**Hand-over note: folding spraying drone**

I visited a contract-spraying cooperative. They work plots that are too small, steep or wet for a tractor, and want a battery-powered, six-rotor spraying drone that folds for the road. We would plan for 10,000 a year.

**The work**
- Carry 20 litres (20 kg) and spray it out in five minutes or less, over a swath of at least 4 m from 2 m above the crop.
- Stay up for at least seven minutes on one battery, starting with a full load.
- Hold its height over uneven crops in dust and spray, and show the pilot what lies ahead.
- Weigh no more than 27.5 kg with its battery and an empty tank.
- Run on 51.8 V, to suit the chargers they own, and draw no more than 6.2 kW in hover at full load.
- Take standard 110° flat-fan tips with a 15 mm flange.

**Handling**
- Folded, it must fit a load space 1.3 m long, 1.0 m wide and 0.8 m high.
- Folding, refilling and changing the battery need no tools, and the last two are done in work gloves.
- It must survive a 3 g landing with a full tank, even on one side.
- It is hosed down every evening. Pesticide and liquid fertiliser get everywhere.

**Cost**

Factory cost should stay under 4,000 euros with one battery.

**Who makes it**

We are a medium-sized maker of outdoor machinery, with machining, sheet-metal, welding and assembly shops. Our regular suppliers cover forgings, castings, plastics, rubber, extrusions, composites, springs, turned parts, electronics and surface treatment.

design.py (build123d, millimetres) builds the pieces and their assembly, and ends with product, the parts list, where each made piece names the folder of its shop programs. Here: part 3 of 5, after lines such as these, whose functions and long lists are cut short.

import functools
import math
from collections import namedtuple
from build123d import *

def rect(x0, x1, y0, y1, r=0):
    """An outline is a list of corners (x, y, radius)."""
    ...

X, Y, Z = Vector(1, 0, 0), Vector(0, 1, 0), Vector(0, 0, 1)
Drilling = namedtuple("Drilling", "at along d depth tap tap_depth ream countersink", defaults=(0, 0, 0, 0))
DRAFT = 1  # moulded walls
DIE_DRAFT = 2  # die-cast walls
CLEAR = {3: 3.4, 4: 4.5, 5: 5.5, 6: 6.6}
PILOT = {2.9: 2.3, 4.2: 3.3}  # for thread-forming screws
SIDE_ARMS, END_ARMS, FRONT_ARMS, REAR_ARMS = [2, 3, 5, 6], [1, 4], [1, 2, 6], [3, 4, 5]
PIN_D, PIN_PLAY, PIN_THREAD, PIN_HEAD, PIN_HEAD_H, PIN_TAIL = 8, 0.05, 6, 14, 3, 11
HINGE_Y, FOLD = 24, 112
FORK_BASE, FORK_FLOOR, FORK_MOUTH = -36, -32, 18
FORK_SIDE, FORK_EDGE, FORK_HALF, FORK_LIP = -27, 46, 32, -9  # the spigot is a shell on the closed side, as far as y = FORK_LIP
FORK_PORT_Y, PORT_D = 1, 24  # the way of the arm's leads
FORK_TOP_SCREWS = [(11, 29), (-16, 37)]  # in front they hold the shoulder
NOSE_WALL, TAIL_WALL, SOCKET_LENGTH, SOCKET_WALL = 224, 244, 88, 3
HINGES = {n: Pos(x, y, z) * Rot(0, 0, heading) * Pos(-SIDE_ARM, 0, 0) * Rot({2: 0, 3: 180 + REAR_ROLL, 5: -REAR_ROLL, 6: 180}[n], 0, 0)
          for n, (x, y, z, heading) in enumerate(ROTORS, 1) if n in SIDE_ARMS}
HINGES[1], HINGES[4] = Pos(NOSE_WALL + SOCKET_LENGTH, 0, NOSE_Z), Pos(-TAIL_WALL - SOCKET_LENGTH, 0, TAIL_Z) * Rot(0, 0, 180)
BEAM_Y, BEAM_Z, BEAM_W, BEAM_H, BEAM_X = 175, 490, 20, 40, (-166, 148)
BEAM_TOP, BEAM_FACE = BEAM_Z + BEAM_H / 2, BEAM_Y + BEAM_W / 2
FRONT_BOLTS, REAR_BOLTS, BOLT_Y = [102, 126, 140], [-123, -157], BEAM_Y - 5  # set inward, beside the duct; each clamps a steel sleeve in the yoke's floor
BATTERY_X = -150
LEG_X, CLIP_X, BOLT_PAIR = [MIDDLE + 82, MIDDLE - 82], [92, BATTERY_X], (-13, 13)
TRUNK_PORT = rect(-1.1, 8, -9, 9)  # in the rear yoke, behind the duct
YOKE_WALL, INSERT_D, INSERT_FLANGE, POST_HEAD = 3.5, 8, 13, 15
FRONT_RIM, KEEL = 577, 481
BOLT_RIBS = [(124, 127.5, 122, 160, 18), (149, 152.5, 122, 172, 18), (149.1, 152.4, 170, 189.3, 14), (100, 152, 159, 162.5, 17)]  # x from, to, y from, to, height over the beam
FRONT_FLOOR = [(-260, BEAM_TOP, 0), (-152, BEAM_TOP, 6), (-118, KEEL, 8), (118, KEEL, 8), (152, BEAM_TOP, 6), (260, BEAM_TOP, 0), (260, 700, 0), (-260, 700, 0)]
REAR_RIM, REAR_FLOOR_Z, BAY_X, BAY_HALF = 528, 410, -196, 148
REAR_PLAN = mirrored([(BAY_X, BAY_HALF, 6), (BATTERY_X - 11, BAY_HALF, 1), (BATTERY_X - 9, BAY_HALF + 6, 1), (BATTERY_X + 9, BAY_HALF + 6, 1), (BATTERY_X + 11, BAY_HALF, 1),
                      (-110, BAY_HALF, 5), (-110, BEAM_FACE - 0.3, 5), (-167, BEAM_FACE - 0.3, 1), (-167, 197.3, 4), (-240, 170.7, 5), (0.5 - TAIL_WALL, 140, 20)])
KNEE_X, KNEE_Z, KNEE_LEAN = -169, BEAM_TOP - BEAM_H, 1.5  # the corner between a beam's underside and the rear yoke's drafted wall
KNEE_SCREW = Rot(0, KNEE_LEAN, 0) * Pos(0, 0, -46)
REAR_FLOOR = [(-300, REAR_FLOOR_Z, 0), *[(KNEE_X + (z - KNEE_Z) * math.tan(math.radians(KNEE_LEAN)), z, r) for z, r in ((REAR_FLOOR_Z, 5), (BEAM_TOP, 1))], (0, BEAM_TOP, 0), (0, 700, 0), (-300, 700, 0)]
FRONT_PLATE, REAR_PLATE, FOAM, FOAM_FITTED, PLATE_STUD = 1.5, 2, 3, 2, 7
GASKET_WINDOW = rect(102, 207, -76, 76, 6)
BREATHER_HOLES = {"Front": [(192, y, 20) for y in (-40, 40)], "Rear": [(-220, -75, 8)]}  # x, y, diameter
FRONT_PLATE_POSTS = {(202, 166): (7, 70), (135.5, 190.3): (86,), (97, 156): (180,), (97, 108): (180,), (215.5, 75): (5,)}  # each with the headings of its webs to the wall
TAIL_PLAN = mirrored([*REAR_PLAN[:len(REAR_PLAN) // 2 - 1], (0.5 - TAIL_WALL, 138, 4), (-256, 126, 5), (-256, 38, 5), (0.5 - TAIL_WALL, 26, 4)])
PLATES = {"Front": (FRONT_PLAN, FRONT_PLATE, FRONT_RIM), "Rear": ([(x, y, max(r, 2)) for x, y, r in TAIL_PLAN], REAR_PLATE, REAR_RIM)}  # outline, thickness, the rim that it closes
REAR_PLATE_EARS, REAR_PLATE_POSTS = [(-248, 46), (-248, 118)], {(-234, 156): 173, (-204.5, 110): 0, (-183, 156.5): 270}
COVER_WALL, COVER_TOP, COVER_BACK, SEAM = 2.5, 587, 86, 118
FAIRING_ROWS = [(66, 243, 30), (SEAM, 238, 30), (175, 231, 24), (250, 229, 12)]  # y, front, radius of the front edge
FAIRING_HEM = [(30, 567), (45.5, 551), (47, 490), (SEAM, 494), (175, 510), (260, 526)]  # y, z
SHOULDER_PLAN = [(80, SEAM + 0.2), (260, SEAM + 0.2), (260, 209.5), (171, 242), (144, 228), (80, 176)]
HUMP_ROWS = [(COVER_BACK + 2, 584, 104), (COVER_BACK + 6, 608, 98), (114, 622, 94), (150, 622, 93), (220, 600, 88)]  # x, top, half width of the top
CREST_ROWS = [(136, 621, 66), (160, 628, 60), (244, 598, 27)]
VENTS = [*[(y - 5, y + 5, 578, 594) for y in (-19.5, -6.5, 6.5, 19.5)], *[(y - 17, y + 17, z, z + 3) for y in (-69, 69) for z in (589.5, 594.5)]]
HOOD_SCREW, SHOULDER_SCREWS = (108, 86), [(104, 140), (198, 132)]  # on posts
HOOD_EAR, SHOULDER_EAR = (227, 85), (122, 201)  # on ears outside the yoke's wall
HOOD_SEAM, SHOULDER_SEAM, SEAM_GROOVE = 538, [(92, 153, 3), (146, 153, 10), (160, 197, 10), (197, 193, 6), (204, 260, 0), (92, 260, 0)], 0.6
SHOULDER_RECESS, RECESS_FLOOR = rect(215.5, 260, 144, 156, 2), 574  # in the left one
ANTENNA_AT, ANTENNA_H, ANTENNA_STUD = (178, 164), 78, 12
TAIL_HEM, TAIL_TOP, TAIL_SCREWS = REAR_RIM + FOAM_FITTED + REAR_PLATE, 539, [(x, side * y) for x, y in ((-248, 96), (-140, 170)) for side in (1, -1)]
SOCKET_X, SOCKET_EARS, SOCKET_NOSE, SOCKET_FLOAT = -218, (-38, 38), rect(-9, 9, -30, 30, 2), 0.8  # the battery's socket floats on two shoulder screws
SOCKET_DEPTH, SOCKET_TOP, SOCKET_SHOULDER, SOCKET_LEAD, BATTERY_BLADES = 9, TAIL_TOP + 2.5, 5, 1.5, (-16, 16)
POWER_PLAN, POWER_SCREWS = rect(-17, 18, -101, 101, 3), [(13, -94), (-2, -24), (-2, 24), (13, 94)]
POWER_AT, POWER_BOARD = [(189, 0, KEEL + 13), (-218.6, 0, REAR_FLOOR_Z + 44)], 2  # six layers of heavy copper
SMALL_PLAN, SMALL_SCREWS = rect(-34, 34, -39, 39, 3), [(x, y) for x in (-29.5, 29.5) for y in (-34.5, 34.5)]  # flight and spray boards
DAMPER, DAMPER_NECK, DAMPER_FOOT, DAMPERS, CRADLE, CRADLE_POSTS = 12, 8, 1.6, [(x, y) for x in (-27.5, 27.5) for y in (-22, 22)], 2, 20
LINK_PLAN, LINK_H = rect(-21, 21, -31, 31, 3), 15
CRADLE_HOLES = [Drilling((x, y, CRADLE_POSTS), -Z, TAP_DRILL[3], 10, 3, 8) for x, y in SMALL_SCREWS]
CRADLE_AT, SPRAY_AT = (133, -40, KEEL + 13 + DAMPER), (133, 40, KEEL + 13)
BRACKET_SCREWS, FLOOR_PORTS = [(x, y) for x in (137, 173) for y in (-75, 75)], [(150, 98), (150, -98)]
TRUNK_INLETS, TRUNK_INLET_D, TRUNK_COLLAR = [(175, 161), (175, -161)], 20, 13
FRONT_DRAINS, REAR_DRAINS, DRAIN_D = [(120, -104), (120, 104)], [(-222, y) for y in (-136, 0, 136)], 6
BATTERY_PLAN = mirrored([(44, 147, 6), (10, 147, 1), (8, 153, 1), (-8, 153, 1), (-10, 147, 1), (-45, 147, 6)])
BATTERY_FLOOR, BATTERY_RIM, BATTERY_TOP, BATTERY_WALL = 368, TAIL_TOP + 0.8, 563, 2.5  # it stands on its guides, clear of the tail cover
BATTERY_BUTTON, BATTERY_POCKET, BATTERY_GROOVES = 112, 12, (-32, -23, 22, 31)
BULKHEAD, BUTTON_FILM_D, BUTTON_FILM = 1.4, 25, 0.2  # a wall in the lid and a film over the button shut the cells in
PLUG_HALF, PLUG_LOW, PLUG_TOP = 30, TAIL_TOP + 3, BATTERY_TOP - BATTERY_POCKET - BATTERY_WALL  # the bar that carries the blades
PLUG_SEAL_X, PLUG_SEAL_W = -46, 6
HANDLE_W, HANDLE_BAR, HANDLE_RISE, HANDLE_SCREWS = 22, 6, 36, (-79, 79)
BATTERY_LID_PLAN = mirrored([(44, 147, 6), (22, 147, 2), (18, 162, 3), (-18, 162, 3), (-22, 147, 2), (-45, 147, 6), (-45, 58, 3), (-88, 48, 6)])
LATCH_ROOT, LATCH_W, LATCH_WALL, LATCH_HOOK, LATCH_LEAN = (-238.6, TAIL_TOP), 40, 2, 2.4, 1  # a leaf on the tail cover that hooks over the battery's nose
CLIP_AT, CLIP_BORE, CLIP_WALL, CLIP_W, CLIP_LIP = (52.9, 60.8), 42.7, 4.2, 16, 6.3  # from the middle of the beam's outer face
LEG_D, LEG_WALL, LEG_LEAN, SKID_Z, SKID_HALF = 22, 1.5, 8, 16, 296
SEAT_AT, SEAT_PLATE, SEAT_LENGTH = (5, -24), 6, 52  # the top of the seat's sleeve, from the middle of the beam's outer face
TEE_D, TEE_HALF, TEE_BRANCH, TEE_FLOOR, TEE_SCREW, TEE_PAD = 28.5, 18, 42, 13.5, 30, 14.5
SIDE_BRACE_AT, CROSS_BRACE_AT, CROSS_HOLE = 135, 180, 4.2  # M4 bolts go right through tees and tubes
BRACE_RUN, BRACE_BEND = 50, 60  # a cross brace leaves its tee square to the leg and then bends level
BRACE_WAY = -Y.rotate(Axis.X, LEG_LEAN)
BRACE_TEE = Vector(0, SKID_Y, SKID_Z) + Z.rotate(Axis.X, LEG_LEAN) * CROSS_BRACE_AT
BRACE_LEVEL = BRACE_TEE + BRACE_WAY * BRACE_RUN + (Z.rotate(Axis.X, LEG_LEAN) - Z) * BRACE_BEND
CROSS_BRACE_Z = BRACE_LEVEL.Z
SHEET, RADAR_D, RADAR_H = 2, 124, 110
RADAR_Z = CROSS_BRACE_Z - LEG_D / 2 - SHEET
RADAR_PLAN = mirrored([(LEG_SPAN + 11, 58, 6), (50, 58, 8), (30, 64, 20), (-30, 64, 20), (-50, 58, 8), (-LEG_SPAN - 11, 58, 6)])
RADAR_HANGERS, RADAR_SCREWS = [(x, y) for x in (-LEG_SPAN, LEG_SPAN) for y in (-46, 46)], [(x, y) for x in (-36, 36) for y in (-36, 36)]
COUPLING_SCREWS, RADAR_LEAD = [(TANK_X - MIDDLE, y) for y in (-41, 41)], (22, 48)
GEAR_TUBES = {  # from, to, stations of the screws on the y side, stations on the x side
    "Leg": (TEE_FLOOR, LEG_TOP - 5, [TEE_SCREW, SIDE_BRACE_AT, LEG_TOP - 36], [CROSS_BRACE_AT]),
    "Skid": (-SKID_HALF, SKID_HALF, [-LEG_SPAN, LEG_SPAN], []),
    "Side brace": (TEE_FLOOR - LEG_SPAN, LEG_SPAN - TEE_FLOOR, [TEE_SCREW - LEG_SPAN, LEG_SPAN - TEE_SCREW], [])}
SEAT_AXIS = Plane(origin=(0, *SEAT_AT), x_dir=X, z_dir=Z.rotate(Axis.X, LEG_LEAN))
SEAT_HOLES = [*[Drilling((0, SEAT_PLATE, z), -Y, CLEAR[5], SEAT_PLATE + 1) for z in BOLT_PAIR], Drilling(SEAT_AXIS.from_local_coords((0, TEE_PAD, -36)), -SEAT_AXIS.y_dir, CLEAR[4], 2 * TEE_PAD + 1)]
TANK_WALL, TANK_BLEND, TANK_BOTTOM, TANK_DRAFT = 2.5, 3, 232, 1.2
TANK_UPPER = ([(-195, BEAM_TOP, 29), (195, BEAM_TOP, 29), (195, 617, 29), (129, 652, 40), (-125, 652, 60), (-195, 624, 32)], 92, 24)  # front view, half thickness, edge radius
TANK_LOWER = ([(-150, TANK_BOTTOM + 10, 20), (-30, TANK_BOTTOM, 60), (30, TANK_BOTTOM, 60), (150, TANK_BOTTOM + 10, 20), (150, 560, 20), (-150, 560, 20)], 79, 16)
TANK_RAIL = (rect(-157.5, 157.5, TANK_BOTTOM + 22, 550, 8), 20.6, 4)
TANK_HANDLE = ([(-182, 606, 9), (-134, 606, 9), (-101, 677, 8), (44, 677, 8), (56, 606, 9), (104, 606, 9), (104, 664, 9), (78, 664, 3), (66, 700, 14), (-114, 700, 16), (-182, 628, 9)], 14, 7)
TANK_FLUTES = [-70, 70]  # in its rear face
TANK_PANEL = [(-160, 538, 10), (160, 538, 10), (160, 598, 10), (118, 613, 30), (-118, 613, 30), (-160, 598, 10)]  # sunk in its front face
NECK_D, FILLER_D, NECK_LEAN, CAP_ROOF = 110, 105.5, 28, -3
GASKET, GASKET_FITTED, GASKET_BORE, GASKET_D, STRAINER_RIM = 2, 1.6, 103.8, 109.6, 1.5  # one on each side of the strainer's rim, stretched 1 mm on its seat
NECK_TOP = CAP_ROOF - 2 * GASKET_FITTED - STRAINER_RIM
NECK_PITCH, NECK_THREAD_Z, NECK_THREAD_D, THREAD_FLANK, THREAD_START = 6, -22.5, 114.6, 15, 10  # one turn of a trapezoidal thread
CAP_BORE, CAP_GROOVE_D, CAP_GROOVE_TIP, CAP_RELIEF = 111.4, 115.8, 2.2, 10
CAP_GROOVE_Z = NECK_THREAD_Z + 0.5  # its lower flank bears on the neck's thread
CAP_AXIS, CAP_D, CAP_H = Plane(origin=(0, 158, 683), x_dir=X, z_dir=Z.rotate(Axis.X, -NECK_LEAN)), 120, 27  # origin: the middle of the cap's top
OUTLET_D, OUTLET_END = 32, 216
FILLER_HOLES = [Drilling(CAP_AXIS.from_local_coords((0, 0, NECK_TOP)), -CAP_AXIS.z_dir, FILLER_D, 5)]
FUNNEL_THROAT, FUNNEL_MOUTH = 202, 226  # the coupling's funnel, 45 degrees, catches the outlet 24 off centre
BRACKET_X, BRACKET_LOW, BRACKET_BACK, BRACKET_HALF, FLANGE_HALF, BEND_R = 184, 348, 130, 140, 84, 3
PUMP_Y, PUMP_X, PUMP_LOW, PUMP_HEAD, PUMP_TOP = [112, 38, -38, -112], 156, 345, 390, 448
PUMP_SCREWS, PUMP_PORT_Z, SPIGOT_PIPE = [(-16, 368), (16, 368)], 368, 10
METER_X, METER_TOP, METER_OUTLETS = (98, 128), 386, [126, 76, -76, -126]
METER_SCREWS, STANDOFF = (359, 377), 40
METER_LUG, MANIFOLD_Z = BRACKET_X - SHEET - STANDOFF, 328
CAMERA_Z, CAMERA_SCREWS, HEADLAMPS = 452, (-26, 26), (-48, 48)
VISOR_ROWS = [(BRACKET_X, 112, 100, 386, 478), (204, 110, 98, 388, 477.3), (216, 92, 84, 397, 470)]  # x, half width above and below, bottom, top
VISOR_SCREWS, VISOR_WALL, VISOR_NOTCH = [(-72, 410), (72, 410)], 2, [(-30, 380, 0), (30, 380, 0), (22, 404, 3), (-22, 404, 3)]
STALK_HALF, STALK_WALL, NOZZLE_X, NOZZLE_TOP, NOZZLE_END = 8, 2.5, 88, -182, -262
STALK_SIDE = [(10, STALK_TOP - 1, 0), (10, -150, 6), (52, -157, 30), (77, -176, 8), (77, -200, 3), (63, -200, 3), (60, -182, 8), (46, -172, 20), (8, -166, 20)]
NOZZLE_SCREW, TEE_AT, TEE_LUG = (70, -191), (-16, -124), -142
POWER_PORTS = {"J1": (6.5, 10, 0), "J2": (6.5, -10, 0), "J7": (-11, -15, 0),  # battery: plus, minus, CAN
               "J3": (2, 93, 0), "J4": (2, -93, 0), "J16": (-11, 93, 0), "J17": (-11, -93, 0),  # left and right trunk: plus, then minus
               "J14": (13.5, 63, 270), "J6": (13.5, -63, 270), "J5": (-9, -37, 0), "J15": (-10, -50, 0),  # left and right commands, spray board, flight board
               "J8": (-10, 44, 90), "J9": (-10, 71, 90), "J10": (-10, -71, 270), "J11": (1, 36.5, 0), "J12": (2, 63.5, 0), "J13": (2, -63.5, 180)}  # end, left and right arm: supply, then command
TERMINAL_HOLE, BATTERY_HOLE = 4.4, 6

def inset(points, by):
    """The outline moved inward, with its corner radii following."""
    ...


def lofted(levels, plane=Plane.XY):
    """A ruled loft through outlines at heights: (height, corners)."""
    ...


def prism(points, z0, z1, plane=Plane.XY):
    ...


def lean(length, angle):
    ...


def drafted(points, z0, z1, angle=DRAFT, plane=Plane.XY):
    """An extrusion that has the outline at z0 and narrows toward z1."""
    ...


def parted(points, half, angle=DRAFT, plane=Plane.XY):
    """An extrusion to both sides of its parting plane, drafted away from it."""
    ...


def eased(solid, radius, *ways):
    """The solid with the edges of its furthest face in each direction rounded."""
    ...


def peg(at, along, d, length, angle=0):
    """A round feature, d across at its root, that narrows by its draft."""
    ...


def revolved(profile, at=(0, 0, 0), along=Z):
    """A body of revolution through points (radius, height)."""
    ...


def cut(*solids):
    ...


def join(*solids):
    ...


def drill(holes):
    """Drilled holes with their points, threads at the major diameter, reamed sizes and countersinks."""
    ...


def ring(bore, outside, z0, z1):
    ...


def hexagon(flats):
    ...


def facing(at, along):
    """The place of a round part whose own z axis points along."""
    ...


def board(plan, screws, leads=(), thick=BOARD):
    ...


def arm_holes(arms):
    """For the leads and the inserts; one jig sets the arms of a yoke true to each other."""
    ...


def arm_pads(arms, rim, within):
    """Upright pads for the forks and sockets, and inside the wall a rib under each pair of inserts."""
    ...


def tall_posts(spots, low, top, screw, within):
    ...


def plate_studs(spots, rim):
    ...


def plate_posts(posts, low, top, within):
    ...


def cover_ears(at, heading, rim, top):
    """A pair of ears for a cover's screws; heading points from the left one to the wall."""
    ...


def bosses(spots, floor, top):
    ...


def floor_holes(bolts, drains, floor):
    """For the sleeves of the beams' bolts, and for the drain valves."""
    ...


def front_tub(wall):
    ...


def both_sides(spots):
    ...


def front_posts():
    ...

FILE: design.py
def front_moulding():
    floor, top = KEEL + YOKE_WALL, COVER_TOP - COVER_WALL
    within = prism(inset(FRONT_FLOOR, 1.5), 0, 300, Plane.YZ)
    with BuildPart() as part:
        add(front_tub(0))
        cut(front_tub(YOKE_WALL))
        join(*[drafted(rect(92.5, 218, y - 1.2, y + 1.2), floor - 1, floor + 5) for y in (-39, 0, 39)], drafted(rect(181, 183.4, -120, 120), floor - 1, floor + 5.5))  # floor ribs
        for side in (1, -1):  # ribs round the spreader, which takes the beam's pull
            join(*[drafted(rect(x0, x1, *sorted((side * y0, side * y1))), KEEL, BEAM_TOP + rise, 0.5) & within for x0, x1, y0, y1, rise in BOLT_RIBS])
        tall_posts(front_posts(), KEEL, top, 2.9, within)
        plate_posts(FRONT_PLATE_POSTS, KEEL, FRONT_RIM, front_tub(1.5))
        plate_studs(plate_screws("Front"), FRONT_RIM)
        cover_ears(HOOD_EAR, 190, FRONT_RIM, FRONT_RIM)
        cover_ears(SHOULDER_EAR, 282, FRONT_RIM, top)
        for (cx, cy, _), screws in ((POWER_AT[0], POWER_SCREWS), (CRADLE_AT, DAMPERS), (SPRAY_AT, SMALL_SCREWS)):
            bosses([(cx + x, cy + y) for x, y in screws], floor, SPRAY_AT[2])
        cut(*[peg((x, y, KEEL), Z, INSERT_D, YOKE_WALL) for x, y in BRACKET_SCREWS], *[peg((x, y, KEEL), Z, PORT_D, YOKE_WALL, -5) for x, y in FLOOR_PORTS])
        arm_pads(FRONT_ARMS, FRONT_RIM, front_tub(1.5))
        for x, y in TRUNK_INLETS:
            join(peg((x, y, BEAM_TOP + TRUNK_COLLAR), -Z, TRUNK_INLET_D + 4, TRUNK_COLLAR + 1, -DRAFT) & within)
            cut(peg((x, y, BEAM_TOP + TRUNK_COLLAR), -Z, TRUNK_INLET_D, TRUNK_COLLAR + 3, -0.6))
        floor_holes(FRONT_BOLTS, FRONT_DRAINS, KEEL)
    return part.part


def make_front_yoke():
    with BuildPart() as part:
        add(front_moulding())
        drill(arm_holes(FRONT_ARMS))
    return part.part


def rear_tub(wall):
    return drafted(inset(REAR_PLAN, wall), REAR_RIM + 0.02 * wall, REAR_FLOOR_Z - 5, 0.6) & prism(inset(REAR_FLOOR, wall), -300, 300, Plane.XZ)


def wall_folds(wall, top=REAR_RIM + FOAM_FITTED - POST_HEAD):
    """The wall folds inward under six of the plate's ten screws: the flute on its outside or, with a wall, the post inside."""
    half = 2.3 + wall
    fold = drafted([(-half, -half, half - 0.2), (14, -half, 0), (14, half, 0), (-half, half, half - 0.2)], top, REAR_FLOOR_Z - 1, -0.7)
    return [Pos(x, side * y) * Rot(0, 0, side * heading) * fold for (x, y), heading in REAR_PLATE_POSTS.items() for side in (1, -1)]


def rear_moulding():
    """A cross box behind the battery, with a guide box on each side of it."""
    floor, top, (board_x, _, board_z) = REAR_FLOOR_Z + YOKE_WALL, TAIL_TOP - COVER_WALL, POWER_AT[1]
    with BuildPart() as part:
        add(rear_tub(0))
        cover_ears(TAIL_SCREWS[0], 0, REAR_RIM, top)
        for x, y in both_sides(REAR_PLATE_EARS):
            ear = drafted([(x - 4.6, y - 4.5, 4.2), (x + 7, y - 4.9, 0), (x + 7, y + 4.9, 0), (x - 4.6, y + 4.5, 4.2)], REAR_RIM, REAR_RIM - 15)
            join(ear & prism([(x - 5, REAR_RIM - 12.5, 0), (x + 8, REAR_RIM - 13, 0), (x + 8, 600, 0), (x - 5, 600, 0)], -200, 200, Plane.XZ))
        cut(rear_tub(YOKE_WALL))
        add([fold & rear_tub(1.5) for fold in wall_folds(2.4, REAR_RIM)])
        add(wall_folds(0), mode=Mode.SUBTRACT)
        plate_studs(plate_screws("Rear"), REAR_RIM)
        bosses(TAIL_SCREWS[2:], BEAM_TOP + YOKE_WALL, top)
        join(*[drafted(rect(board_x + x, BAY_X - 2.5, y - 3.5, y + 3.5), board_z - POST_HEAD + 2.2, floor - 1, -0.6) for x, y in POWER_SCREWS if x > 0])
        tall_posts([(board_x + x, y) for x, y in POWER_SCREWS], REAR_FLOOR_Z, board_z, 2.9, rear_tub(1.5))
        join(*[drafted(rect(3 - TAIL_WALL, BAY_X - 3, y - 1.2, y + 1.2), floor - 1, floor + 10) for y in (-122, 122)])  # floor ribs
        arm_pads(REAR_ARMS, REAR_RIM, rear_tub(1.5))
        floor_holes(REAR_BOLTS, REAR_DRAINS, REAR_FLOOR_Z)
        cut(*trunk_ports())
    return part.part


def make_rear_yoke():
    with BuildPart() as part:
        add(rear_moulding())
        drill(rear_holes())
    return part.part


def rear_holes():
    knees = [Plane(Pos(KNEE_X, y, KNEE_Z) * KNEE_SCREW) for y in (BOLT_Y, -BOLT_Y)]
    return [*arm_holes(REAR_ARMS), *[Drilling(at.origin, -at.x_dir, INSERT_D, YOKE_WALL + 0.6) for at in knees]]


def plate_screws(name):
    return both_sides(FRONT_PLATE_POSTS if name == "Front" else [*REAR_PLATE_EARS, *REAR_PLATE_POSTS])


def plate_passes(name):
    """What else goes through a plate: x, y, diameter. The plate clears it and the gasket grips it."""
    if name == "Front":
        return [*[(x, y, 6.4) for x, y in front_posts()], *[(x, y, 12) for x, y in both_sides([ANTENNA_AT])]]
    return [*[(x, y, 6.4) for x, y in TAIL_SCREWS], *[(SOCKET_X, y, SOCKET_SHOULDER) for y in SOCKET_EARS]]


def socket_window(play):
    return [(SOCKET_X + x, y, r) for x, y, r in inset(SOCKET_NOSE, -play)]


def plate_cuts(name):
    """Round holes and windows."""
    holes = [*[(x, y, CLEAR[4]) for x, y in plate_screws(name)], *[(x, y, d + 2 * SOCKET_FLOAT) for x, y, d in plate_passes(name)], *BREATHER_HOLES[name]]
    return holes, [socket_window(SOCKET_FLOAT)] if name == "Rear" else []


def gasket_cuts(name):
    holes = [*[(x, y, PLATE_STUD) for x, y in plate_screws(name)], *[(x, y, d - 0.4) for x, y, d in plate_passes(name)]]
    return (holes + BREATHER_HOLES[name], [socket_window(0)]) if name == "Rear" else (holes, [GASKET_WINDOW])


def flat_piece(plan, thick, holes, windows):
    with BuildPart() as part:
        add(prism(plan, 0, thick))
        cut(*[peg((x, y, 0), Z, d, thick) for x, y, d in holes], *[prism(window, 0, thick) for window in windows])
    return part.part


def make_plate(name):
    return flat_piece(*PLATES[name][:2], *plate_cuts(name))


def make_plate_gasket(name):
    return flat_piece(PLATES[name][0], FOAM, *gasket_cuts(name))


def trunk_ports():
    """The leads to the nose leave the rear yoke straight into the hollow beams"""
    return [drafted([(side * (BEAM_Y + y), BEAM_Z + z, 1.5) for y, z, _ in TRUNK_PORT], -176, -60, -1, Plane.YZ) for side in (1, -1)]


def make_insert(grip, collar=0):
    """Flanged brass insert, M5, pressed in from the far side: the flange lies on z = 0."""
    with BuildPart() as part:
        add(revolved([(2.5, -grip), (INSERT_D / 2 - 0.3, -grip), (INSERT_D / 2 + 0.04, 0.4 - grip), (INSERT_D / 2 + 0.04, 0), (INSERT_FLANGE / 2, 0), (INSERT_FLANGE / 2, 1.5), (2.5, 1.5)]))
        if collar:
            join(revolved([(2.5, 0), (INSERT_D / 2, 0), (INSERT_D / 2, collar), (2.5, collar)]))
    return part.part


@functools.cache
def fairing(wall):
    """The nose's skin from shoulder to shoulder."""
    rows = [*[(-y, front, r) for y, front, r in reversed(FAIRING_ROWS)], *FAIRING_ROWS]
    return lofted([(y, inset([(COVER_BACK - 3, 440, 0), (front + 3.5, 440, 0), (front, COVER_TOP, r), (COVER_BACK, COVER_TOP, 3.5)], wall)) for y, front, r in rows], Plane.XZ)


def ridge(rows, base, front, wall):
    """A faceted rise on the hood, which ends in a leaning face for its vents."""
    levels = []
    for k, (x, top, half) in enumerate(rows):
        foot = half + lean(top - base, 20)
        levels.append((x + wall * (k < len(rows) - 3), inset([(-foot, base - wall, 0), (foot, base - wall, 0), (half, top, 3.5), (-half, top, 3.5)], wall)))
    return lofted(levels, Plane.YZ) & prism([(0, 540, 0), (front - wall + 4, 540, 0), (front - wall - 3, 640, 0), (0, 640, 0)], -200, 200, Plane.XZ)


def hood_body(wall):
    return fairing(wall) + ridge(HUMP_ROWS, 574, 212, wall) + ridge(CREST_ROWS, 562, 236, wall)


def fairing_trims():
    """What lies under the front hem and under the short rear skirt."""
    hem = [*[(-y, z, 0) for y, z in reversed(FAIRING_HEM)], *[(y, z, 0) for y, z in FAIRING_HEM]]
    return prism([*hem, (300, 400, 0), (-300, 400, 0)], 150, 300, Plane.YZ), prism(rect(40, 96, -300, 300), 400, FRONT_RIM - 6)


def hood_plan(by=0):
    return drafted(rect(0, 300, 0.2 - SEAM + by, SEAM - 0.2 - by), 490, 640, 0.5)


def hood_vents():
    return [prism(rect(*vent, 1), 226 if abs(vent[0]) < 30 else 204, 300, Plane.YZ) for vent in VENTS]


def hood_wells(wall):
    return [peg((x, y, floor - wall), Z, 7 + 1.6 * wall, 45, -DRAFT) for at, floor in ((HOOD_SCREW, COVER_TOP), (HOOD_EAR, FRONT_RIM + COVER_WALL)) for x, y in both_sides([at])]


def hood_seam():
    return prism(rect(200, 300, -SEAM, SEAM), HOOD_SEAM, HOOD_SEAM + SEAM_GROOVE) - fairing(SEAM_GROOVE)


def make_hood():
    with BuildPart() as part:
        add(hood_body(0) & hood_plan())
        cut(hood_body(COVER_WALL) - hood_wells(COVER_WALL))
        cut(*fairing_trims(), *hood_vents(), hood_seam())
        cut(*hood_wells(0), *[peg((x, y, COVER_TOP), -Z, CLEAR[3], COVER_TOP - FRONT_RIM) for x, y in both_sides([HOOD_SCREW, HOOD_EAR])])
    return part.part


def shoulder_plan(side, by=0):
    return drafted(inset([(x, side * y, 4) for x, y in SHOULDER_PLAN], by), 490, 600, 0.5)


def fork_screw_seats(n):
    """On the upper cheek of arm n's fork, which is drafted."""
    up = -1 if n in (3, 6) else 1
    return [HINGES[n] * facing((x, y, up * (FORK_HALF - lean(x - 3 - FORK_BASE, 1))), Z * up) for x, y in FORK_TOP_SCREWS]


def shoulder_recess(wall):
    return drafted(inset(SHOULDER_RECESS, -wall), RECESS_FLOOR - wall, 600, -2)


def make_shoulder(side):
    """side 1 is the left one; -1 is its mirror image, but for the recess."""
    pin, seats = (HINGES[2] * Pos(0, HINGE_Y, 0)).position, [at.position for at in fork_screw_seats(2)]
    seam = [(x, side * y, r) for x, y, r in SHOULDER_SEAM]
    with BuildPart() as part:
        add(fairing(0) & shoulder_plan(side))
        cut(*(fairing(COVER_WALL) - shoulder_recess(COVER_WALL), shoulder_recess(0)) if side > 0 else [fairing(COVER_WALL)])
        cut(*fairing_trims(), prism(seam, COVER_TOP - SEAM_GROOVE, 600) - prism(inset(seam, SEAM_GROOVE), 500, 601))
        join(*[peg((at.X, side * at.Y, at.Z), Z, 6.4, COVER_TOP - 1 - at.Z, -DRAFT) for at in seats])
        for x, y, d in ((pin.X, pin.Y, PIN_HEAD + 1), (*ANTENNA_AT, 12.3), *[(x, y, CLEAR[3]) for x, y, *_ in (*SHOULDER_SCREWS, SHOULDER_EAR, *seats)]):
            cut(peg((x, side * y, COVER_TOP), -Z, d, 7))
    return part.part


def make_antenna():
    with BuildPart() as part:
        add(revolved([(0, -ANTENNA_STUD), (6, -ANTENNA_STUD), (6, 0), (24, 0), (24, 6), (22.5, 7), (24, 8), (24, 12), (22.5, 13), (24, 14), (23.5, 22), (18.5, 27), (12.5, ANTENNA_H - 2), (10.5, ANTENNA_H), (0, ANTENNA_H)]))
    return part.part


def make_panel_nut(d, flats):
    with BuildPart() as part:
        with BuildSketch():
            RegularPolygon(flats / 2, 6, major_radius=False)
            Circle(d / 2, mode=Mode.SUBTRACT)
        extrude(amount=3)
    return part.part


def tail_body(wall):
    return drafted(inset(TAIL_PLAN, wall), TAIL_HEM - 0.02 * wall, TAIL_TOP - wall, 4)


def latch_side():
    """The leaf, its hook with a ramp for the battery, and the tab for the thumb."""
    (x, z), hook = LATCH_ROOT, BATTERY_TOP + 0.3
    at = lambda out, height, r=0: (x + out + (height - z) * math.tan(math.radians(LATCH_LEAN)), height, r)
    back = -LATCH_WALL
    return [at(0, z - 1), at(0, hook), at(LATCH_HOOK, hook), at(LATCH_HOOK - 0.1, hook + 1), at(0, hook + 6), at(-0.4, hook + 12), at(back, hook + 12), at(back, z - 1)]


def make_tail_cover():
    with BuildPart() as part:
        add(tail_body(0))
        join(prism(latch_side(), -LATCH_W, LATCH_W, Plane.XZ) & drafted(rect(-300, 0, -LATCH_W / 2, LATCH_W / 2), TAIL_HEM, 600))
        cut(tail_body(COVER_WALL), prism(socket_window(SOCKET_FLOAT + 0.2), TAIL_HEM, TAIL_TOP))
        cut(*[peg((x, y, TAIL_TOP), -Z, CLEAR[3], COVER_WALL) for x, y in TAIL_SCREWS])
    return part.part


def make_power_board():
    return board(POWER_PLAN, POWER_SCREWS, [(*POWER_PORTS[f"J{k}"][:2], TERMINAL_HOLE if k > 2 else BATTERY_HOLE) for k in (1, 2, 3, 4, 16, 17)], POWER_BOARD)


def make_small_board():
    return board(SMALL_PLAN, SMALL_SCREWS)


def make_damper():
    """A hollow silicone ball: its foot is screwed down through its open neck, which snaps into the cradle"""
    neck, top = DAMPER_NECK / 2, DAMPER + CRADLE
    with BuildPart() as part:
        add(revolved([(1.5, 0), (4.5, 0), (6.5, 4), (6.5, DAMPER - 4), (5.2, DAMPER), (neck, DAMPER), (neck, top), (neck + 0.8, top), (neck, top + 1.5), (3, top + 1.5), (3, DAMPER - 1),
                      (5.3, DAMPER - 4.3), (5.3, 4.3), (3.8, DAMPER_FOOT), (1.5, DAMPER_FOOT)]))
    return part.part


def cradle_casting():
    """It carries the flight board and the radio link, whose heat it spreads"""
    with BuildPart() as part:
        add(drafted(SMALL_PLAN, 0, CRADLE, DIE_DRAFT))
        join(*[peg((x, y, CRADLE), Z, 7.6, CRADLE_POSTS - CRADLE, DIE_DRAFT) for x, y in SMALL_SCREWS])
        cut(*[peg((x, y, 0), Z, DAMPER_NECK, CRADLE, -DIE_DRAFT) for x, y in DAMPERS])
    return part.part


def make_flight_cradle():
    with BuildPart() as part:
        add(cradle_casting())
        drill(CRADLE_HOLES)
    return part.part


def make_radio_link():
    with BuildPart() as part:
        add(eased(prism(LINK_PLAN, 0, LINK_H), 1, Z))
    return part.part


def make_battery_socket():
    """Its flange hangs under the rear plate's gasket; two flared slots take the battery's blades"""
    with BuildPart() as part:
        add(prism(rect(-13, 13, -43, 43, 5), REAR_RIM - SOCKET_DEPTH, REAR_RIM))
        join(prism(SOCKET_NOSE, REAR_RIM, SOCKET_TOP))
        for y in BATTERY_BLADES:
            slot = rect(-1.1, 1.1, y - 9.2, y + 9.2)
            cut(lofted([(TAIL_TOP - 14, slot), (SOCKET_TOP - 2 * SOCKET_LEAD, slot), (SOCKET_TOP, inset(slot, -SOCKET_LEAD))]))
        cut(*[peg((0, y, REAR_RIM), -Z, 4, 8) for y in SOCKET_EARS])
    return part.part


def make_socket_screw():
    """Its shoulder stands on z = 0 and leaves the socket free to slide under the plate."""
    head = TAIL_HEM - REAR_RIM
    with BuildPart() as part:
        add(revolved([(0, -6), (1.6, -6), (2, -5.6), (2, 0), (SOCKET_SHOULDER / 2, 0), (SOCKET_SHOULDER / 2, head), (5, head), (5, head + 2.4), (4.4, head + 3), (0, head + 3)]))
        cut(prism(hexagon(2.5), head + 1, head + 3))
    return part.part


def case_body(wall):
    return drafted(inset(BATTERY_PLAN, wall), BATTERY_RIM + 0.02 * wall, BATTERY_FLOOR + wall)


def make_battery_case():
    with BuildPart() as part:
        add(case_body(0))
        cut(case_body(BATTERY_WALL))
        cut(*[drafted(rect(x - 0.6, x + 0.6, -200, 200), BEAM_TOP, BATTERY_FLOOR - 1, -0.6) - case_body(SEAM_GROOVE) for x in BATTERY_GROOVES])
    return part.part


def battery_lid_body(wall):
    pocket = drafted(inset(rect(-30, 30, -50, 50, 6), -wall), BATTERY_TOP + 1, BATTERY_TOP - BATTERY_POCKET - wall, 4)
    return drafted(inset(BATTERY_LID_PLAN, wall), BATTERY_RIM - 0.02 * wall, BATTERY_TOP - wall) - pocket


def battery_bulkhead():
    """It carries the weld on along the case's rim under the lid's nose and ears; its notch squeezes the plug's seal"""
    outer, inner = [drafted(inset(BATTERY_PLAN, (BATTERY_WALL + side * BULKHEAD) / 2), BATTERY_RIM - 1, BATTERY_TOP, side * DRAFT / 2) for side in (-1, 1)]
    half = PLUG_HALF + FOAM_FITTED
    return outer - inner - drafted(rect(PLUG_SEAL_X, PLUG_SEAL_X + PLUG_SEAL_W, -half, half), BATTERY_RIM - 1, PLUG_TOP + FOAM_FITTED)


def make_battery_lid():
    with BuildPart() as part:
        add(battery_lid_body(0))
        cut(*(battery_lid_body(BATTERY_WALL) - battery_bulkhead()).solids(), peg((0, BATTERY_BUTTON, BATTERY_TOP), -Z, 14.6, BATTERY_WALL))
        for x, y in both_sides([(-41.4, 110), (40.4, 110)]):  # tongues that locate it in the case
            join(drafted(rect(x - 2, x + 2, y - 12.5, y + 12.5), BATTERY_TOP - 1.5, BATTERY_RIM, 0.6), drafted(rect(x - 1, x + 1, y - 12, y + 12), BATTERY_RIM, BATTERY_RIM - 3, 2))
        for x, y in both_sides([(-33.5, 131), (32.5, 131)]):  # corner bumpers
            join(drafted(rect(x - 10, x + 10, y - 14.5, y + 14.5, 5), BATTERY_TOP, BATTERY_TOP + 1.2, 30))
        for y in HANDLE_SCREWS:
            join(peg((0, y, BATTERY_TOP - 1), -Z, 9, 12, DRAFT))
            cut(peg((0, y, BATTERY_TOP), -Z, PILOT[4.2], 11))
    return part.part

def handle_side():
    """The underside of the arch, from foot to foot."""
    foot, high = HANDLE_SCREWS[1], BATTERY_TOP + HANDLE_RISE - HANDLE_BAR
    half = [(foot + 20, BATTERY_TOP - 20, 0), (foot + 20, BATTERY_TOP, 0), (foot - 13, BATTERY_TOP, 8), (foot - 29, high, 8)]
    return [*half, *[(-y, z, r) for y, z, r in reversed(half)]]


def make_battery_handle():
    """With the lid's pocket it leaves 42 mm for gloved fingers."""
    reach = HANDLE_SCREWS[1] + 8
    with BuildPart() as part:
        add(prism(inset(handle_side(), -HANDLE_BAR), -HANDLE_W, HANDLE_W, Plane.YZ))
        add(drafted(rect(-HANDLE_W / 2, HANDLE_W / 2, -reach, reach, 6), BATTERY_TOP, BATTERY_TOP + HANDLE_RISE + 1), mode=Mode.INTERSECT)
        cut(prism(handle_side(), -HANDLE_W, HANDLE_W, Plane.YZ), *[peg((0, y, BATTERY_TOP), Z, CLEAR[4], HANDLE_BAR) for y in HANDLE_SCREWS])
    return part.part


def make_cell_pack():
    """Fourteen pouch cells under their protection board, with its button and the bars to the blade plug"""
    floor, plug = BATTERY_FLOOR + BATTERY_WALL, SOCKET_X - BATTERY_X
    with BuildPart() as part:
        add(prism(rect(-39.3, 38.3, -141.3, 141.3, 5), floor, floor + 4))
        join(*[prism(rect(x - 2.5, x + 2.5, -135, 135), floor + 4, 520) for x in [5.4 * k - 35.6 for k in range(14)]])
        join(prism(rect(-39, 38, -138, 138, 4), 520, TAIL_TOP - 5), peg((0, BATTERY_BUTTON, TAIL_TOP - 5), Z, 14, BATTERY_TOP - TAIL_TOP + 5))
        join(prism([(-10, TAIL_TOP - 5, 0), (-10, PLUG_TOP, 0), (plug - 9, PLUG_TOP, 0), (plug - 9, PLUG_LOW, 0), (-34, PLUG_LOW, 0), (-34, TAIL_TOP - 5, 0)], -PLUG_HALF, PLUG_HALF, Plane.XZ))
        for y in BATTERY_BLADES:
            blade = rect(plug - 1, plug + 1, y - 9, y + 9)
            join(lofted([(TAIL_TOP - 12, inset(blade, 0.6)), (TAIL_TOP - 10, blade), (TAIL_TOP + 4, blade)]))
    return part.part


def make_plug_seal():
    """One turn of foam tape round the plug's bar keeps spray out of the case and lets it breathe"""
    width, height = 2 * PLUG_HALF, PLUG_TOP - PLUG_LOW
    with BuildPart() as part:
        with BuildSketch(Plane.YZ.offset(PLUG_SEAL_X)):
            with Locations((0, PLUG_LOW + height / 2)):
                RectangleRounded(width + 2 * FOAM, height + 2 * FOAM, FOAM)
                Rectangle(width, height, mode=Mode.SUBTRACT)
        extrude(amount=PLUG_SEAL_W)
    return part.part


def make_arm_clip():
    """A folded side arm snaps in under the lip of its long jaw, which stands 3.6 into its way and is steeper on its inner side."""
    (y, z), r, w = CLIP_AT, CLIP_BORE / 2, CLIP_WALL
    lip = [(y + 26, z + r + 0.5, 1), (y + 15.6, z + r - CLIP_LIP - 0.5, 2), (y + 9.6, z + r, 2)]
    jaws = [*lip, (y - r, z + r, r - 0.1), (y - r, z - r, r - 0.1), (y + 22, z - r, 2), (y + 22, z - r - w, 1), (y - r - w, z - r - w, r + w - 0.1), (y - r - w, z + r + w, r + w - 0.1),
            (y + 11.5, z + r + w, 3), (y + 16.4, z + r - 1, 1.5), (y + 24.5, z + r + w, 1)]
    back = [(0, -19, 1), (w, -19, 1), (w, 40, 6), (y - r - 1, z - 2.5, 0), (y - r - 1, z + 2.5, 0), (0, 41, 10)]
    strut = [(2, 17, 0), (y - 12, z - 20.5, 0), (y - 14.5, z - 18, 0), (2, 21.5, 0)]
    with BuildPart() as part:
        add(parted(jaws, CLIP_W / 2, 0.6, Plane.YZ))
        join(parted(back, CLIP_W / 2 - 0.5, 0.6, Plane.YZ), parted(strut, CLIP_W / 2 - 1, 0.6, Plane.YZ))
        cut(*[peg((0, -1, at), Y, CLEAR[5], 7) for at in BOLT_PAIR])
    return part.part


# ======== Landing gear
def gear_holes(name):
    _, _, on_y, on_x = GEAR_TUBES[name]
    return [Drilling(side * LEG_D / 2 + Z * z, -side, CROSS_HOLE, LEG_D + 1) for side, stations in ((Y, on_y), (X, on_x)) for z in stations]


def make_gear_tube(name):
    with BuildPart() as part:
        add(ring(LEG_D - 2 * LEG_WALL, LEG_D, *GEAR_TUBES[name][:2]))
        drill(gear_holes(name))
    return part.part


def make_cross_brace():
    start, knee = BRACE_TEE + BRACE_WAY * TEE_FLOOR, BRACE_TEE + BRACE_WAY * BRACE_RUN
    with BuildPart() as part:
        with BuildLine() as path:
            Line(start, knee)
            TangentArc(knee, BRACE_LEVEL, tangent=BRACE_WAY)
            Line(BRACE_LEVEL, (0, 0, CROSS_BRACE_Z))
        with BuildSketch(Plane(start, X, BRACE_WAY)):
            Circle(LEG_D / 2)
            Circle(LEG_D / 2 - LEG_WALL, mode=Mode.SUBTRACT)
        sweep(path=path.wire())
        drill([Drilling(BRACE_TEE + BRACE_WAY * TEE_SCREW + X * LEG_D / 2, -X, CROSS_HOLE, LEG_D + 1), Drilling((0, RADAR_HANGERS[1][1], RADAR_Z + SHEET), Z, CROSS_HOLE, LEG_D + 1)])
        mirror(about=Plane.XZ)
    return part.part


def seat_core():
    return SEAT_AXIS * revolved([(0, -5), (LEG_D / 2 + 0.03, -5), (LEG_D / 2 + 0.5, -SEAT_LENGTH), (18, -SEAT_LENGTH), (18, -SEAT_LENGTH - 50), (0, -SEAT_LENGTH - 50)])


def seat_casting():
    r = TEE_D / 2
    with BuildPart() as part:
        add(SEAT_AXIS * revolved([(0, 0), (r - 2, -1), (r, -3), (r, -28), (TEE_PAD, -30), (TEE_PAD, -SEAT_LENGTH), (0, -SEAT_LENGTH)]))
        join(parted([(0, SEAT_AT[1] - 4, 0), (SEAT_PLATE + 6, SEAT_AT[1] - 2.5, 0), (SEAT_PLATE, SEAT_AT[1] + 5, 3), (SEAT_PLATE, BEAM_H / 2, 2), (0, BEAM_H / 2, 0)], 11.5, 0.8, Plane.YZ))
        cut(seat_core())
    return part.part


def make_leg_seat():
    with BuildPart() as part:
        add(seat_casting())
        drill(SEAT_HOLES)
    return part.part


def tee_cores():
    """The three sockets, each with the way its slide leaves; the branch's floor is the back of the run."""
    socket = lambda start, end, along: revolved([(0, start), (LEG_D / 2 + 0.03, start), (LEG_D / 2 + 0.03 + lean(end - start, 0.55), end - 0.6), (LEG_D / 2 + 0.9, end),
                                                 (TEE_D / 2 + 0.3, end), (TEE_D / 2 + 0.3, end + 50), (0, end + 50)], along=along)
    return [(socket(0, TEE_HALF, X), X), (socket(0, TEE_HALF, -X), -X), (socket(8.5, TEE_BRANCH, Z) - peg((-TEE_HALF, 0, 0), X, 2 * TEE_FLOOR, 2 * TEE_HALF), Z)]


def make_tee():
    """The run lies along x, the branch along z."""
    with BuildPart() as part:
        add(peg((-TEE_HALF, 0, 0), X, TEE_D, 2 * TEE_HALF))
        join(peg((0, 0, 0), Z, TEE_D - 0.5, TEE_BRANCH))
        for at in (Vector(), Z * TEE_SCREW):
            join(*[peg(at + out * TEE_PAD, -out, 9.5, 3, -10) for out in (Y, -Y)])
            cut(peg(at + Y * TEE_PAD, -Y, CLEAR[4], 2 * TEE_PAD))
        cut(*[core for core, _ in tee_cores()])
    return part.part


def make_foot():
    """The skid's end lies at x = 0."""
    with BuildPart() as part:
        add(eased(prism(rect(-17, 17, -SKID_Z, 15, 6), -44, 4, Plane.YZ), 3, X))
        cut(peg((0, 0, 0), -X, LEG_D - 0.5, 44))
    return part.part


def radar_bracket_holes():
    return [*[(x, y, CLEAR[4]) for x, y in RADAR_HANGERS + RADAR_SCREWS + COUPLING_SCREWS], (*RADAR_LEAD, 14)]


def make_radar_bracket():
    with BuildPart() as part:
        add(prism(RADAR_PLAN, 0, SHEET))
        cut(*[peg((x, y, 0), Z, d, SHEET) for x, y, d in radar_bracket_holes()])
    return part.part


def make_radar():
    """The drum hangs from z = 0."""
    r = RADAR_D / 2
    with BuildPart() as part:
        add(revolved([(0, 0), (r + 2, 0), (r + 2, -10), (r, -12), (r - 2, 10 - RADAR_H), (r - 5, 3 - RADAR_H), (r - 12, -RADAR_H), (0, -RADAR_H)]))
        cut(revolved([(0, -6), (9, -6), (9, -12), (4.03, -12), (4.03, -26), (r - 4, -26), (r - 5, 12 - RADAR_H), (r - 13, 3 - RADAR_H), (0, 3 - RADAR_H)]))
        cut(*[peg((x, y, 0), -Z, 4, 10) for x, y in RADAR_SCREWS + COUPLING_SCREWS], peg((0, 0, -RADAR_H), Z, 3, 4))  # tapped holes and the breather
    return part.part


def make_radar_scanner():
    """The turning antenna"""
    with BuildPart() as part:
        add(revolved([(0, -6.1), (8.5, -6.1), (8.5, -11.95), (4, -11.95), (4, -32), (0, -32)]))
        join(prism(rect(-5, 5, -46, 46, 1), 16 - RADAR_H, -30))
    return part.part


# ======== Tank
def thread_turn(root, crest, tip, z):
    """One turn of the filler's thread from height z up; root and crest are radii."""
    root_half = tip / 2 + lean(crest - root, THREAD_FLANK)
    with BuildPart() as part:
        with BuildSketch(Plane.XZ):
            make_face(Wire.make_polygon([(root, z - root_half), (crest, z - tip / 2), (crest, z + tip / 2), (root, z + root_half)]).edges())
        sweep(path=Edge.make_helix(NECK_PITCH, NECK_PITCH, crest, (0, 0, z)), is_frenet=True)
    return part.part


def tank_lobe(lobe, wall):
    side, half, radius = lobe
    return eased(parted(inset(side, wall), half - wall, TANK_DRAFT, Plane.YZ), radius - wall, X, -X)


@functools.cache
def tank_body(wall):
    """The tank's outside, or with a wall its inside."""
    back = wall - TANK_UPPER[1]
    outlet, neck = peg((0, 0, OUTLET_END - wall), Z, OUTLET_D - 2 * wall, 30 + 2 * wall), CAP_AXIS * peg((0, 0, NECK_TOP + 0.4 * wall), -Z, NECK_D - 2 * wall, 72)
    with BuildPart() as part:
        add(tank_lobe(TANK_LOWER, wall))
        for feature in (tank_lobe(TANK_RAIL, wall), outlet, tank_lobe(TANK_UPPER, wall), tank_lobe(TANK_HANDLE, wall), neck):
            join(feature)
            fillet(part.edges(Select.NEW), TANK_BLEND + wall)
        if not wall:
            join(CAP_AXIS * thread_turn(NECK_D / 2 - 0.6, NECK_THREAD_D / 2, 1.4, NECK_THREAD_Z).rotate(Axis.Z, THREAD_START))
        cut(lofted([(1 - back, inset(TANK_PANEL, -2 - 0.24 * wall)), (-2 - back, inset(TANK_PANEL, 4 - 0.24 * wall))], Plane.YZ))
        for y in TANK_FLUTES:
            cut(prism([(back - 2, y - 20 - 0.3 * wall, 0), (back + 6, y - 9 - 0.3 * wall, 5 + wall), (back + 6, y + 9 + 0.3 * wall, 5 + wall), (back - 2, y + 20 + 0.3 * wall, 0)], BEAM_TOP - 5, 660))
    return part.part


def make_tank():
    with BuildPart() as part:
        add(tank_body(0))
        cut(tank_body(TANK_WALL))
        drill([hole._replace(d=hole.d - 0.06) for hole in FILLER_HOLES])  # polyethylene closes in behind the saw
    return part.part


def cap_moulding():
    r, bore, spigot = CAP_D / 2, CAP_BORE / 2, GASKET_BORE / 2 + 0.5  # the upper gasket is stretched over the spigot
    with BuildPart() as part:
        add(revolved([(3, 0), (30, 0), (31, -0.6), (r - 2, -0.6), (r - 0.2, -2.5), (r, 4 - CAP_H), (r + 2, 2.5 - CAP_H), (r + 2.1, -CAP_H), (bore + 0.8, -CAP_H), (bore - 0.1, 1 - CAP_H), (bore - 0.4, CAP_ROOF),
                      (spigot, CAP_ROOF), (spigot, CAP_ROOF - 1.3), (spigot - 1.2, CAP_ROOF - 1.3), (spigot - 1.4, CAP_ROOF), (3, CAP_ROOF)]))
        for angle in range(0, 360, 90):  # finger ribs
            join(Rot(0, 0, angle) * drafted(rect(31, r - 1, -2, 2, 1), -2.5, 3, 4))
        for angle in range(0, 360, 30):
            join(Rot(0, 0, angle) * drafted(rect(r - 2, r + 1.5, -3.5, 3.5, 1.2), 1 - CAP_H, -3.5, 1))
    return part.part


def make_filler_cap():
    relief = CAP_ROOF - 1.5
    with BuildPart() as part:
        add(cap_moulding())
        cut(peg((0, 0, relief), -Z, CAP_BORE, CAP_H), peg((0, 0, relief), -Z, CAP_GROOVE_D + 0.2, CAP_RELIEF))
        cut(*[thread_turn(CAP_BORE / 2 - 0.6, CAP_GROOVE_D / 2, CAP_GROOVE_TIP, CAP_GROOVE_Z + k * NECK_PITCH).rotate(Axis.Z, THREAD_START) for k in range(-2, 2)])
    return part.part


def make_duckbill(wall):
    """In the cap's middle it lets air in and no liquid out; in a yoke's floor it lets water out and none in"""
    with BuildPart() as part:
        add(revolved([(1.5, 1), (5, 1), (5, 0), (3.1, 0), (3.1, -wall), (3.6, -wall), (0.8, -wall - 7), (0, -wall - 7), (0, -wall - 6.4), (1.5, -wall - 1)]))
    return part.part


def make_cap_gasket():
    return ring(GASKET_BORE, GASKET_D, 0, GASKET)


def make_strainer():
    """A basket that hangs in the neck"""
    r, floor, rim = NECK_D / 2 - TANK_WALL, NECK_TOP - 50, NECK_TOP + GASKET_FITTED
    with BuildPart() as part:
        add(revolved([(0, floor), (r - 14, floor), (r - 0.7, NECK_TOP - 0.4), (r - 0.1, NECK_TOP + 0.2), (r - 0.1, rim), (r + 2.4, rim), (r + 2.5, rim + STRAINER_RIM), (r - 1.6, rim + STRAINER_RIM), (r - 15.2, floor + 1.5), (0, floor + 1.5)]))
        with BuildSketch(Plane.XY.offset(floor)):
            with PolarLocations(24, 24):
                Rectangle(20, 1.4)
        extrude(amount=1.5, mode=Mode.SUBTRACT)
    return part.part


def make_outlet_valve():
    """It opens as its spigot enters the coupling"""
    with BuildPart() as part:
        add(revolved([(5, 192), (6.5, 192), (9, 195), (9, FUNNEL_THROAT + 2), (20, FUNNEL_THROAT + 13), (20, 227), (OUTLET_D / 2, 227), (OUTLET_D / 2, OUTLET_END), (5, OUTLET_END)]))
    return part.part


def make_tank_coupling():
    """It stands on z = 0"""
    throat, mouth, reach = FUNNEL_THROAT - RADAR_Z - SHEET, FUNNEL_MOUTH - RADAR_Z - SHEET, COUPLING_SCREWS[1][1] + 6
    rim = 9.1 + mouth - throat
    with BuildPart() as part:
        add(prism(rect(-8, 8, -reach, reach, 6), 0, 3))
        join(revolved([(0, 0), (13.5, 0), (13.5, throat + 1), (rim + 2, mouth - 1.4), (rim + 2, mouth), (0, mouth)]), peg((0, 0, 10), X, 12, 22))
        cut(revolved([(0, 6), (9.1, 6), (9.1, throat), (rim, mouth), (0, mouth)]), peg((0, 0, 10), X, 7, 22), *[peg((0, y, 0), Z, CLEAR[4], 3) for _, y in COUPLING_SCREWS])
    return part.part


# ======== Pumps and camera
def pump_bracket_holes():
    """In its upright face: y, z, diameter."""
    return [*[(at + y, z, CLEAR[4]) for at in PUMP_Y for y, z in PUMP_SCREWS], *[(y, CAMERA_Z, CLEAR[4]) for y in CAMERA_SCREWS],
            *[(0, z, CLEAR[4]) for z in METER_SCREWS], *[(y, z, PILOT[2.9]) for y, z in VISOR_SCREWS], (0, CAMERA_Z, 16)]


def pump_bracket_face():
    """Its outline from the front, as far up as the bend."""
    side = [(BRACKET_HALF, BRACKET_LOW, 6), (BRACKET_HALF, 392, 6), (112, 420, 10), (112, 472, 4), (FLANGE_HALF, 472, 2)]
    return [*[(-y, z, r) for y, z, r in reversed(side)], *side]


def make_pump_bracket():
    inner, under = BRACKET_X - SHEET, KEEL - SHEET
    with BuildPart() as part:
        add(prism([(BRACKET_BACK, KEEL, 0), (BRACKET_X, KEEL, BEND_R + SHEET), (BRACKET_X, BRACKET_LOW, 0), (inner, BRACKET_LOW, 0), (inner, under, BEND_R), (BRACKET_BACK, under, 0)], -150, 150, Plane.XZ))
        add(prism([*pump_bracket_face(), (FLANGE_HALF, KEEL + 1, 0), (-FLANGE_HALF, KEEL + 1, 0)], 100, 200, Plane.YZ), mode=Mode.INTERSECT)
        cut(*[peg((inner, y, z), X, d, SHEET) for y, z, d in pump_bracket_holes()], *[peg((x, y, under), Z, CLEAR[5], SHEET) for x, y in BRACKET_SCREWS])
    return part.part


def make_pump():
    """Motor above, diaphragm head below; it draws from underneath and delivers to the rear."""
    face = BRACKET_X - SHEET - PUMP_X
    with BuildPart() as part:
        add(prism(rect(-face, face, -26, 26, 6), PUMP_LOW, PUMP_HEAD))
        join(revolved([(0, PUMP_HEAD), (23, PUMP_HEAD), (23, PUMP_HEAD + 12), (21, PUMP_HEAD + 14), (21, PUMP_TOP - 4), (17, PUMP_TOP), (0, PUMP_TOP)]))
        join(peg((0, 0, PUMP_LOW), -Z, SPIGOT_PIPE, 10), peg((-face, 0, PUMP_PORT_Z), -X, SPIGOT_PIPE, 10))
        cut(peg((0, 0, PUMP_PORT_Z + 3), -Z, 6, 40), peg((0, 0, PUMP_PORT_Z), -X, 5.5, 40), *[peg((face, y, z), -X, 4, 10) for y, z in PUMP_SCREWS])
    return part.part


def make_manifold():
    with BuildPart() as part:
        add(peg((0, -128, 0), Y, 22, 256))
        join(*[peg((0, y, 0), Z, 18, PUMP_LOW - MANIFOLD_Z) for y in PUMP_Y], peg((0, 0, 0), -Z, 12, 22))
        cut(peg((0, -124, 0), Y, 13, 248), *[peg((0, y, 0), Z, SPIGOT_PIPE, 20) for y in PUMP_Y], peg((0, 0, 0), -Z, 7, 22))
    return part.part


def make_flow_meter():
    back, front = METER_X
    with BuildPart() as part:
        add(prism(rect(back, front, -136, 136, 5), PUMP_LOW + 6, METER_TOP))
        join(prism(rect(front, METER_LUG, -7, 7), PUMP_LOW + 8, METER_TOP - 3))
        cut(*[peg((METER_LUG, 0, z), -X, 4, 10) for z in METER_SCREWS])
        for inlet, outlet in zip(PUMP_Y, METER_OUTLETS):
            join(peg((back + 12, outlet, METER_TOP), Z, 10, 8), peg((front, inlet, PUMP_PORT_Z), X, 18, 2))
            cut(peg((front + 2, inlet, PUMP_PORT_Z), -X, SPIGOT_PIPE, 24), peg((back + 12, outlet, METER_TOP + 8), -Z, 5, 30),
                peg((back + 12, inlet, PUMP_PORT_Z), Y * math.copysign(1, inlet), 4.5, abs(outlet - inlet)))
    return part.part


def make_standoff():
    with BuildPart() as part:
        with BuildSketch():
            RegularPolygon(3.5, 6, major_radius=False)
        extrude(amount=STANDOFF)
        join(peg((0, 0, 0), -Z, 4, 8))
        cut(peg((0, 0, STANDOFF), -Z, 4, 8))
    return part.part


def visor_body(wall):
    levels = []
    for k, (x, upper, lower, low, top) in enumerate(VISOR_ROWS):
        side = [(lower - 14, low, 4), (lower, low + 12, 4), (lower + 3, top - 26, 4), (upper, top - 14, 4), (upper, top, 4)]
        levels.append((x + wall * (-0.02, -0.3, -1)[k], inset([*side, *[(-y, z, r) for y, z, r in reversed(side)]], wall * (1, 1, 0.5)[k])))
    return lofted(levels, Plane.YZ)


def visor_well(y, z, wall):
    return peg((BRACKET_X + VISOR_WALL - wall, y, z), X, 7 + 2 * wall, VISOR_ROWS[-1][0] - BRACKET_X - VISOR_WALL + 0.5 * wall, -DRAFT)


def visor_notch():
    return drafted(VISOR_NOTCH, BRACKET_X - 1, VISOR_ROWS[-1][0] + 1, -DRAFT, Plane.YZ)


def make_camera_cover():
    front = VISOR_ROWS[-1][0]
    with BuildPart() as part:
        add(visor_body(0))
        cut(visor_body(VISOR_WALL), visor_notch())
        for y, z in VISOR_SCREWS:
            join(visor_well(y, z, VISOR_WALL))
            cut(visor_well(y, z, 0), peg((BRACKET_X, y, z), X, CLEAR[3], VISOR_WALL))
        with BuildSketch(Plane.YZ.offset(front)):
            with Locations((0, CAMERA_Z)):
                Circle(10.5)
            with Locations(*[(y, CAMERA_Z) for y in HEADLAMPS]):
                SlotOverall(35, 13)
            with Locations(*[(0.9 * y, 407) for y in HEADLAMPS]):
                SlotOverall(24, 6)
        extrude(amount=-VISOR_WALL, mode=Mode.SUBTRACT)
    return part.part


def make_camera():
    """A lens between two lamps; its back lies on x = 0."""
    with BuildPart() as part:
        add(prism(rect(-70, 70, -12, 12, 4), 0, 24, Plane.YZ))
        with BuildSketch(Plane.YZ.offset(24)):
            Circle(10)
            with Locations(*[(y, 0) for y in HEADLAMPS]):
                SlotOverall(34, 12)
        extrude(amount=7.5)
        cut(*[peg((0, y, 0), X, 4, 10) for y in CAMERA_SCREWS])
    return part.part


# ======== Nozzles
def stalk_body(wall):
    side = inset([*STALK_SIDE, *[(-x, z, r) for x, z, r in reversed(STALK_SIDE)]], wall)
    return drafted(side, -STALK_HALF - 0.02 * wall, STALK_HALF - wall, DRAFT, Plane.XZ)


def stalk_bosses():
    return [(NOZZLE_SCREW[0], NOZZLE_SCREW[1]), (-NOZZLE_SCREW[0], NOZZLE_SCREW[1]), (0, TEE_LUG)]
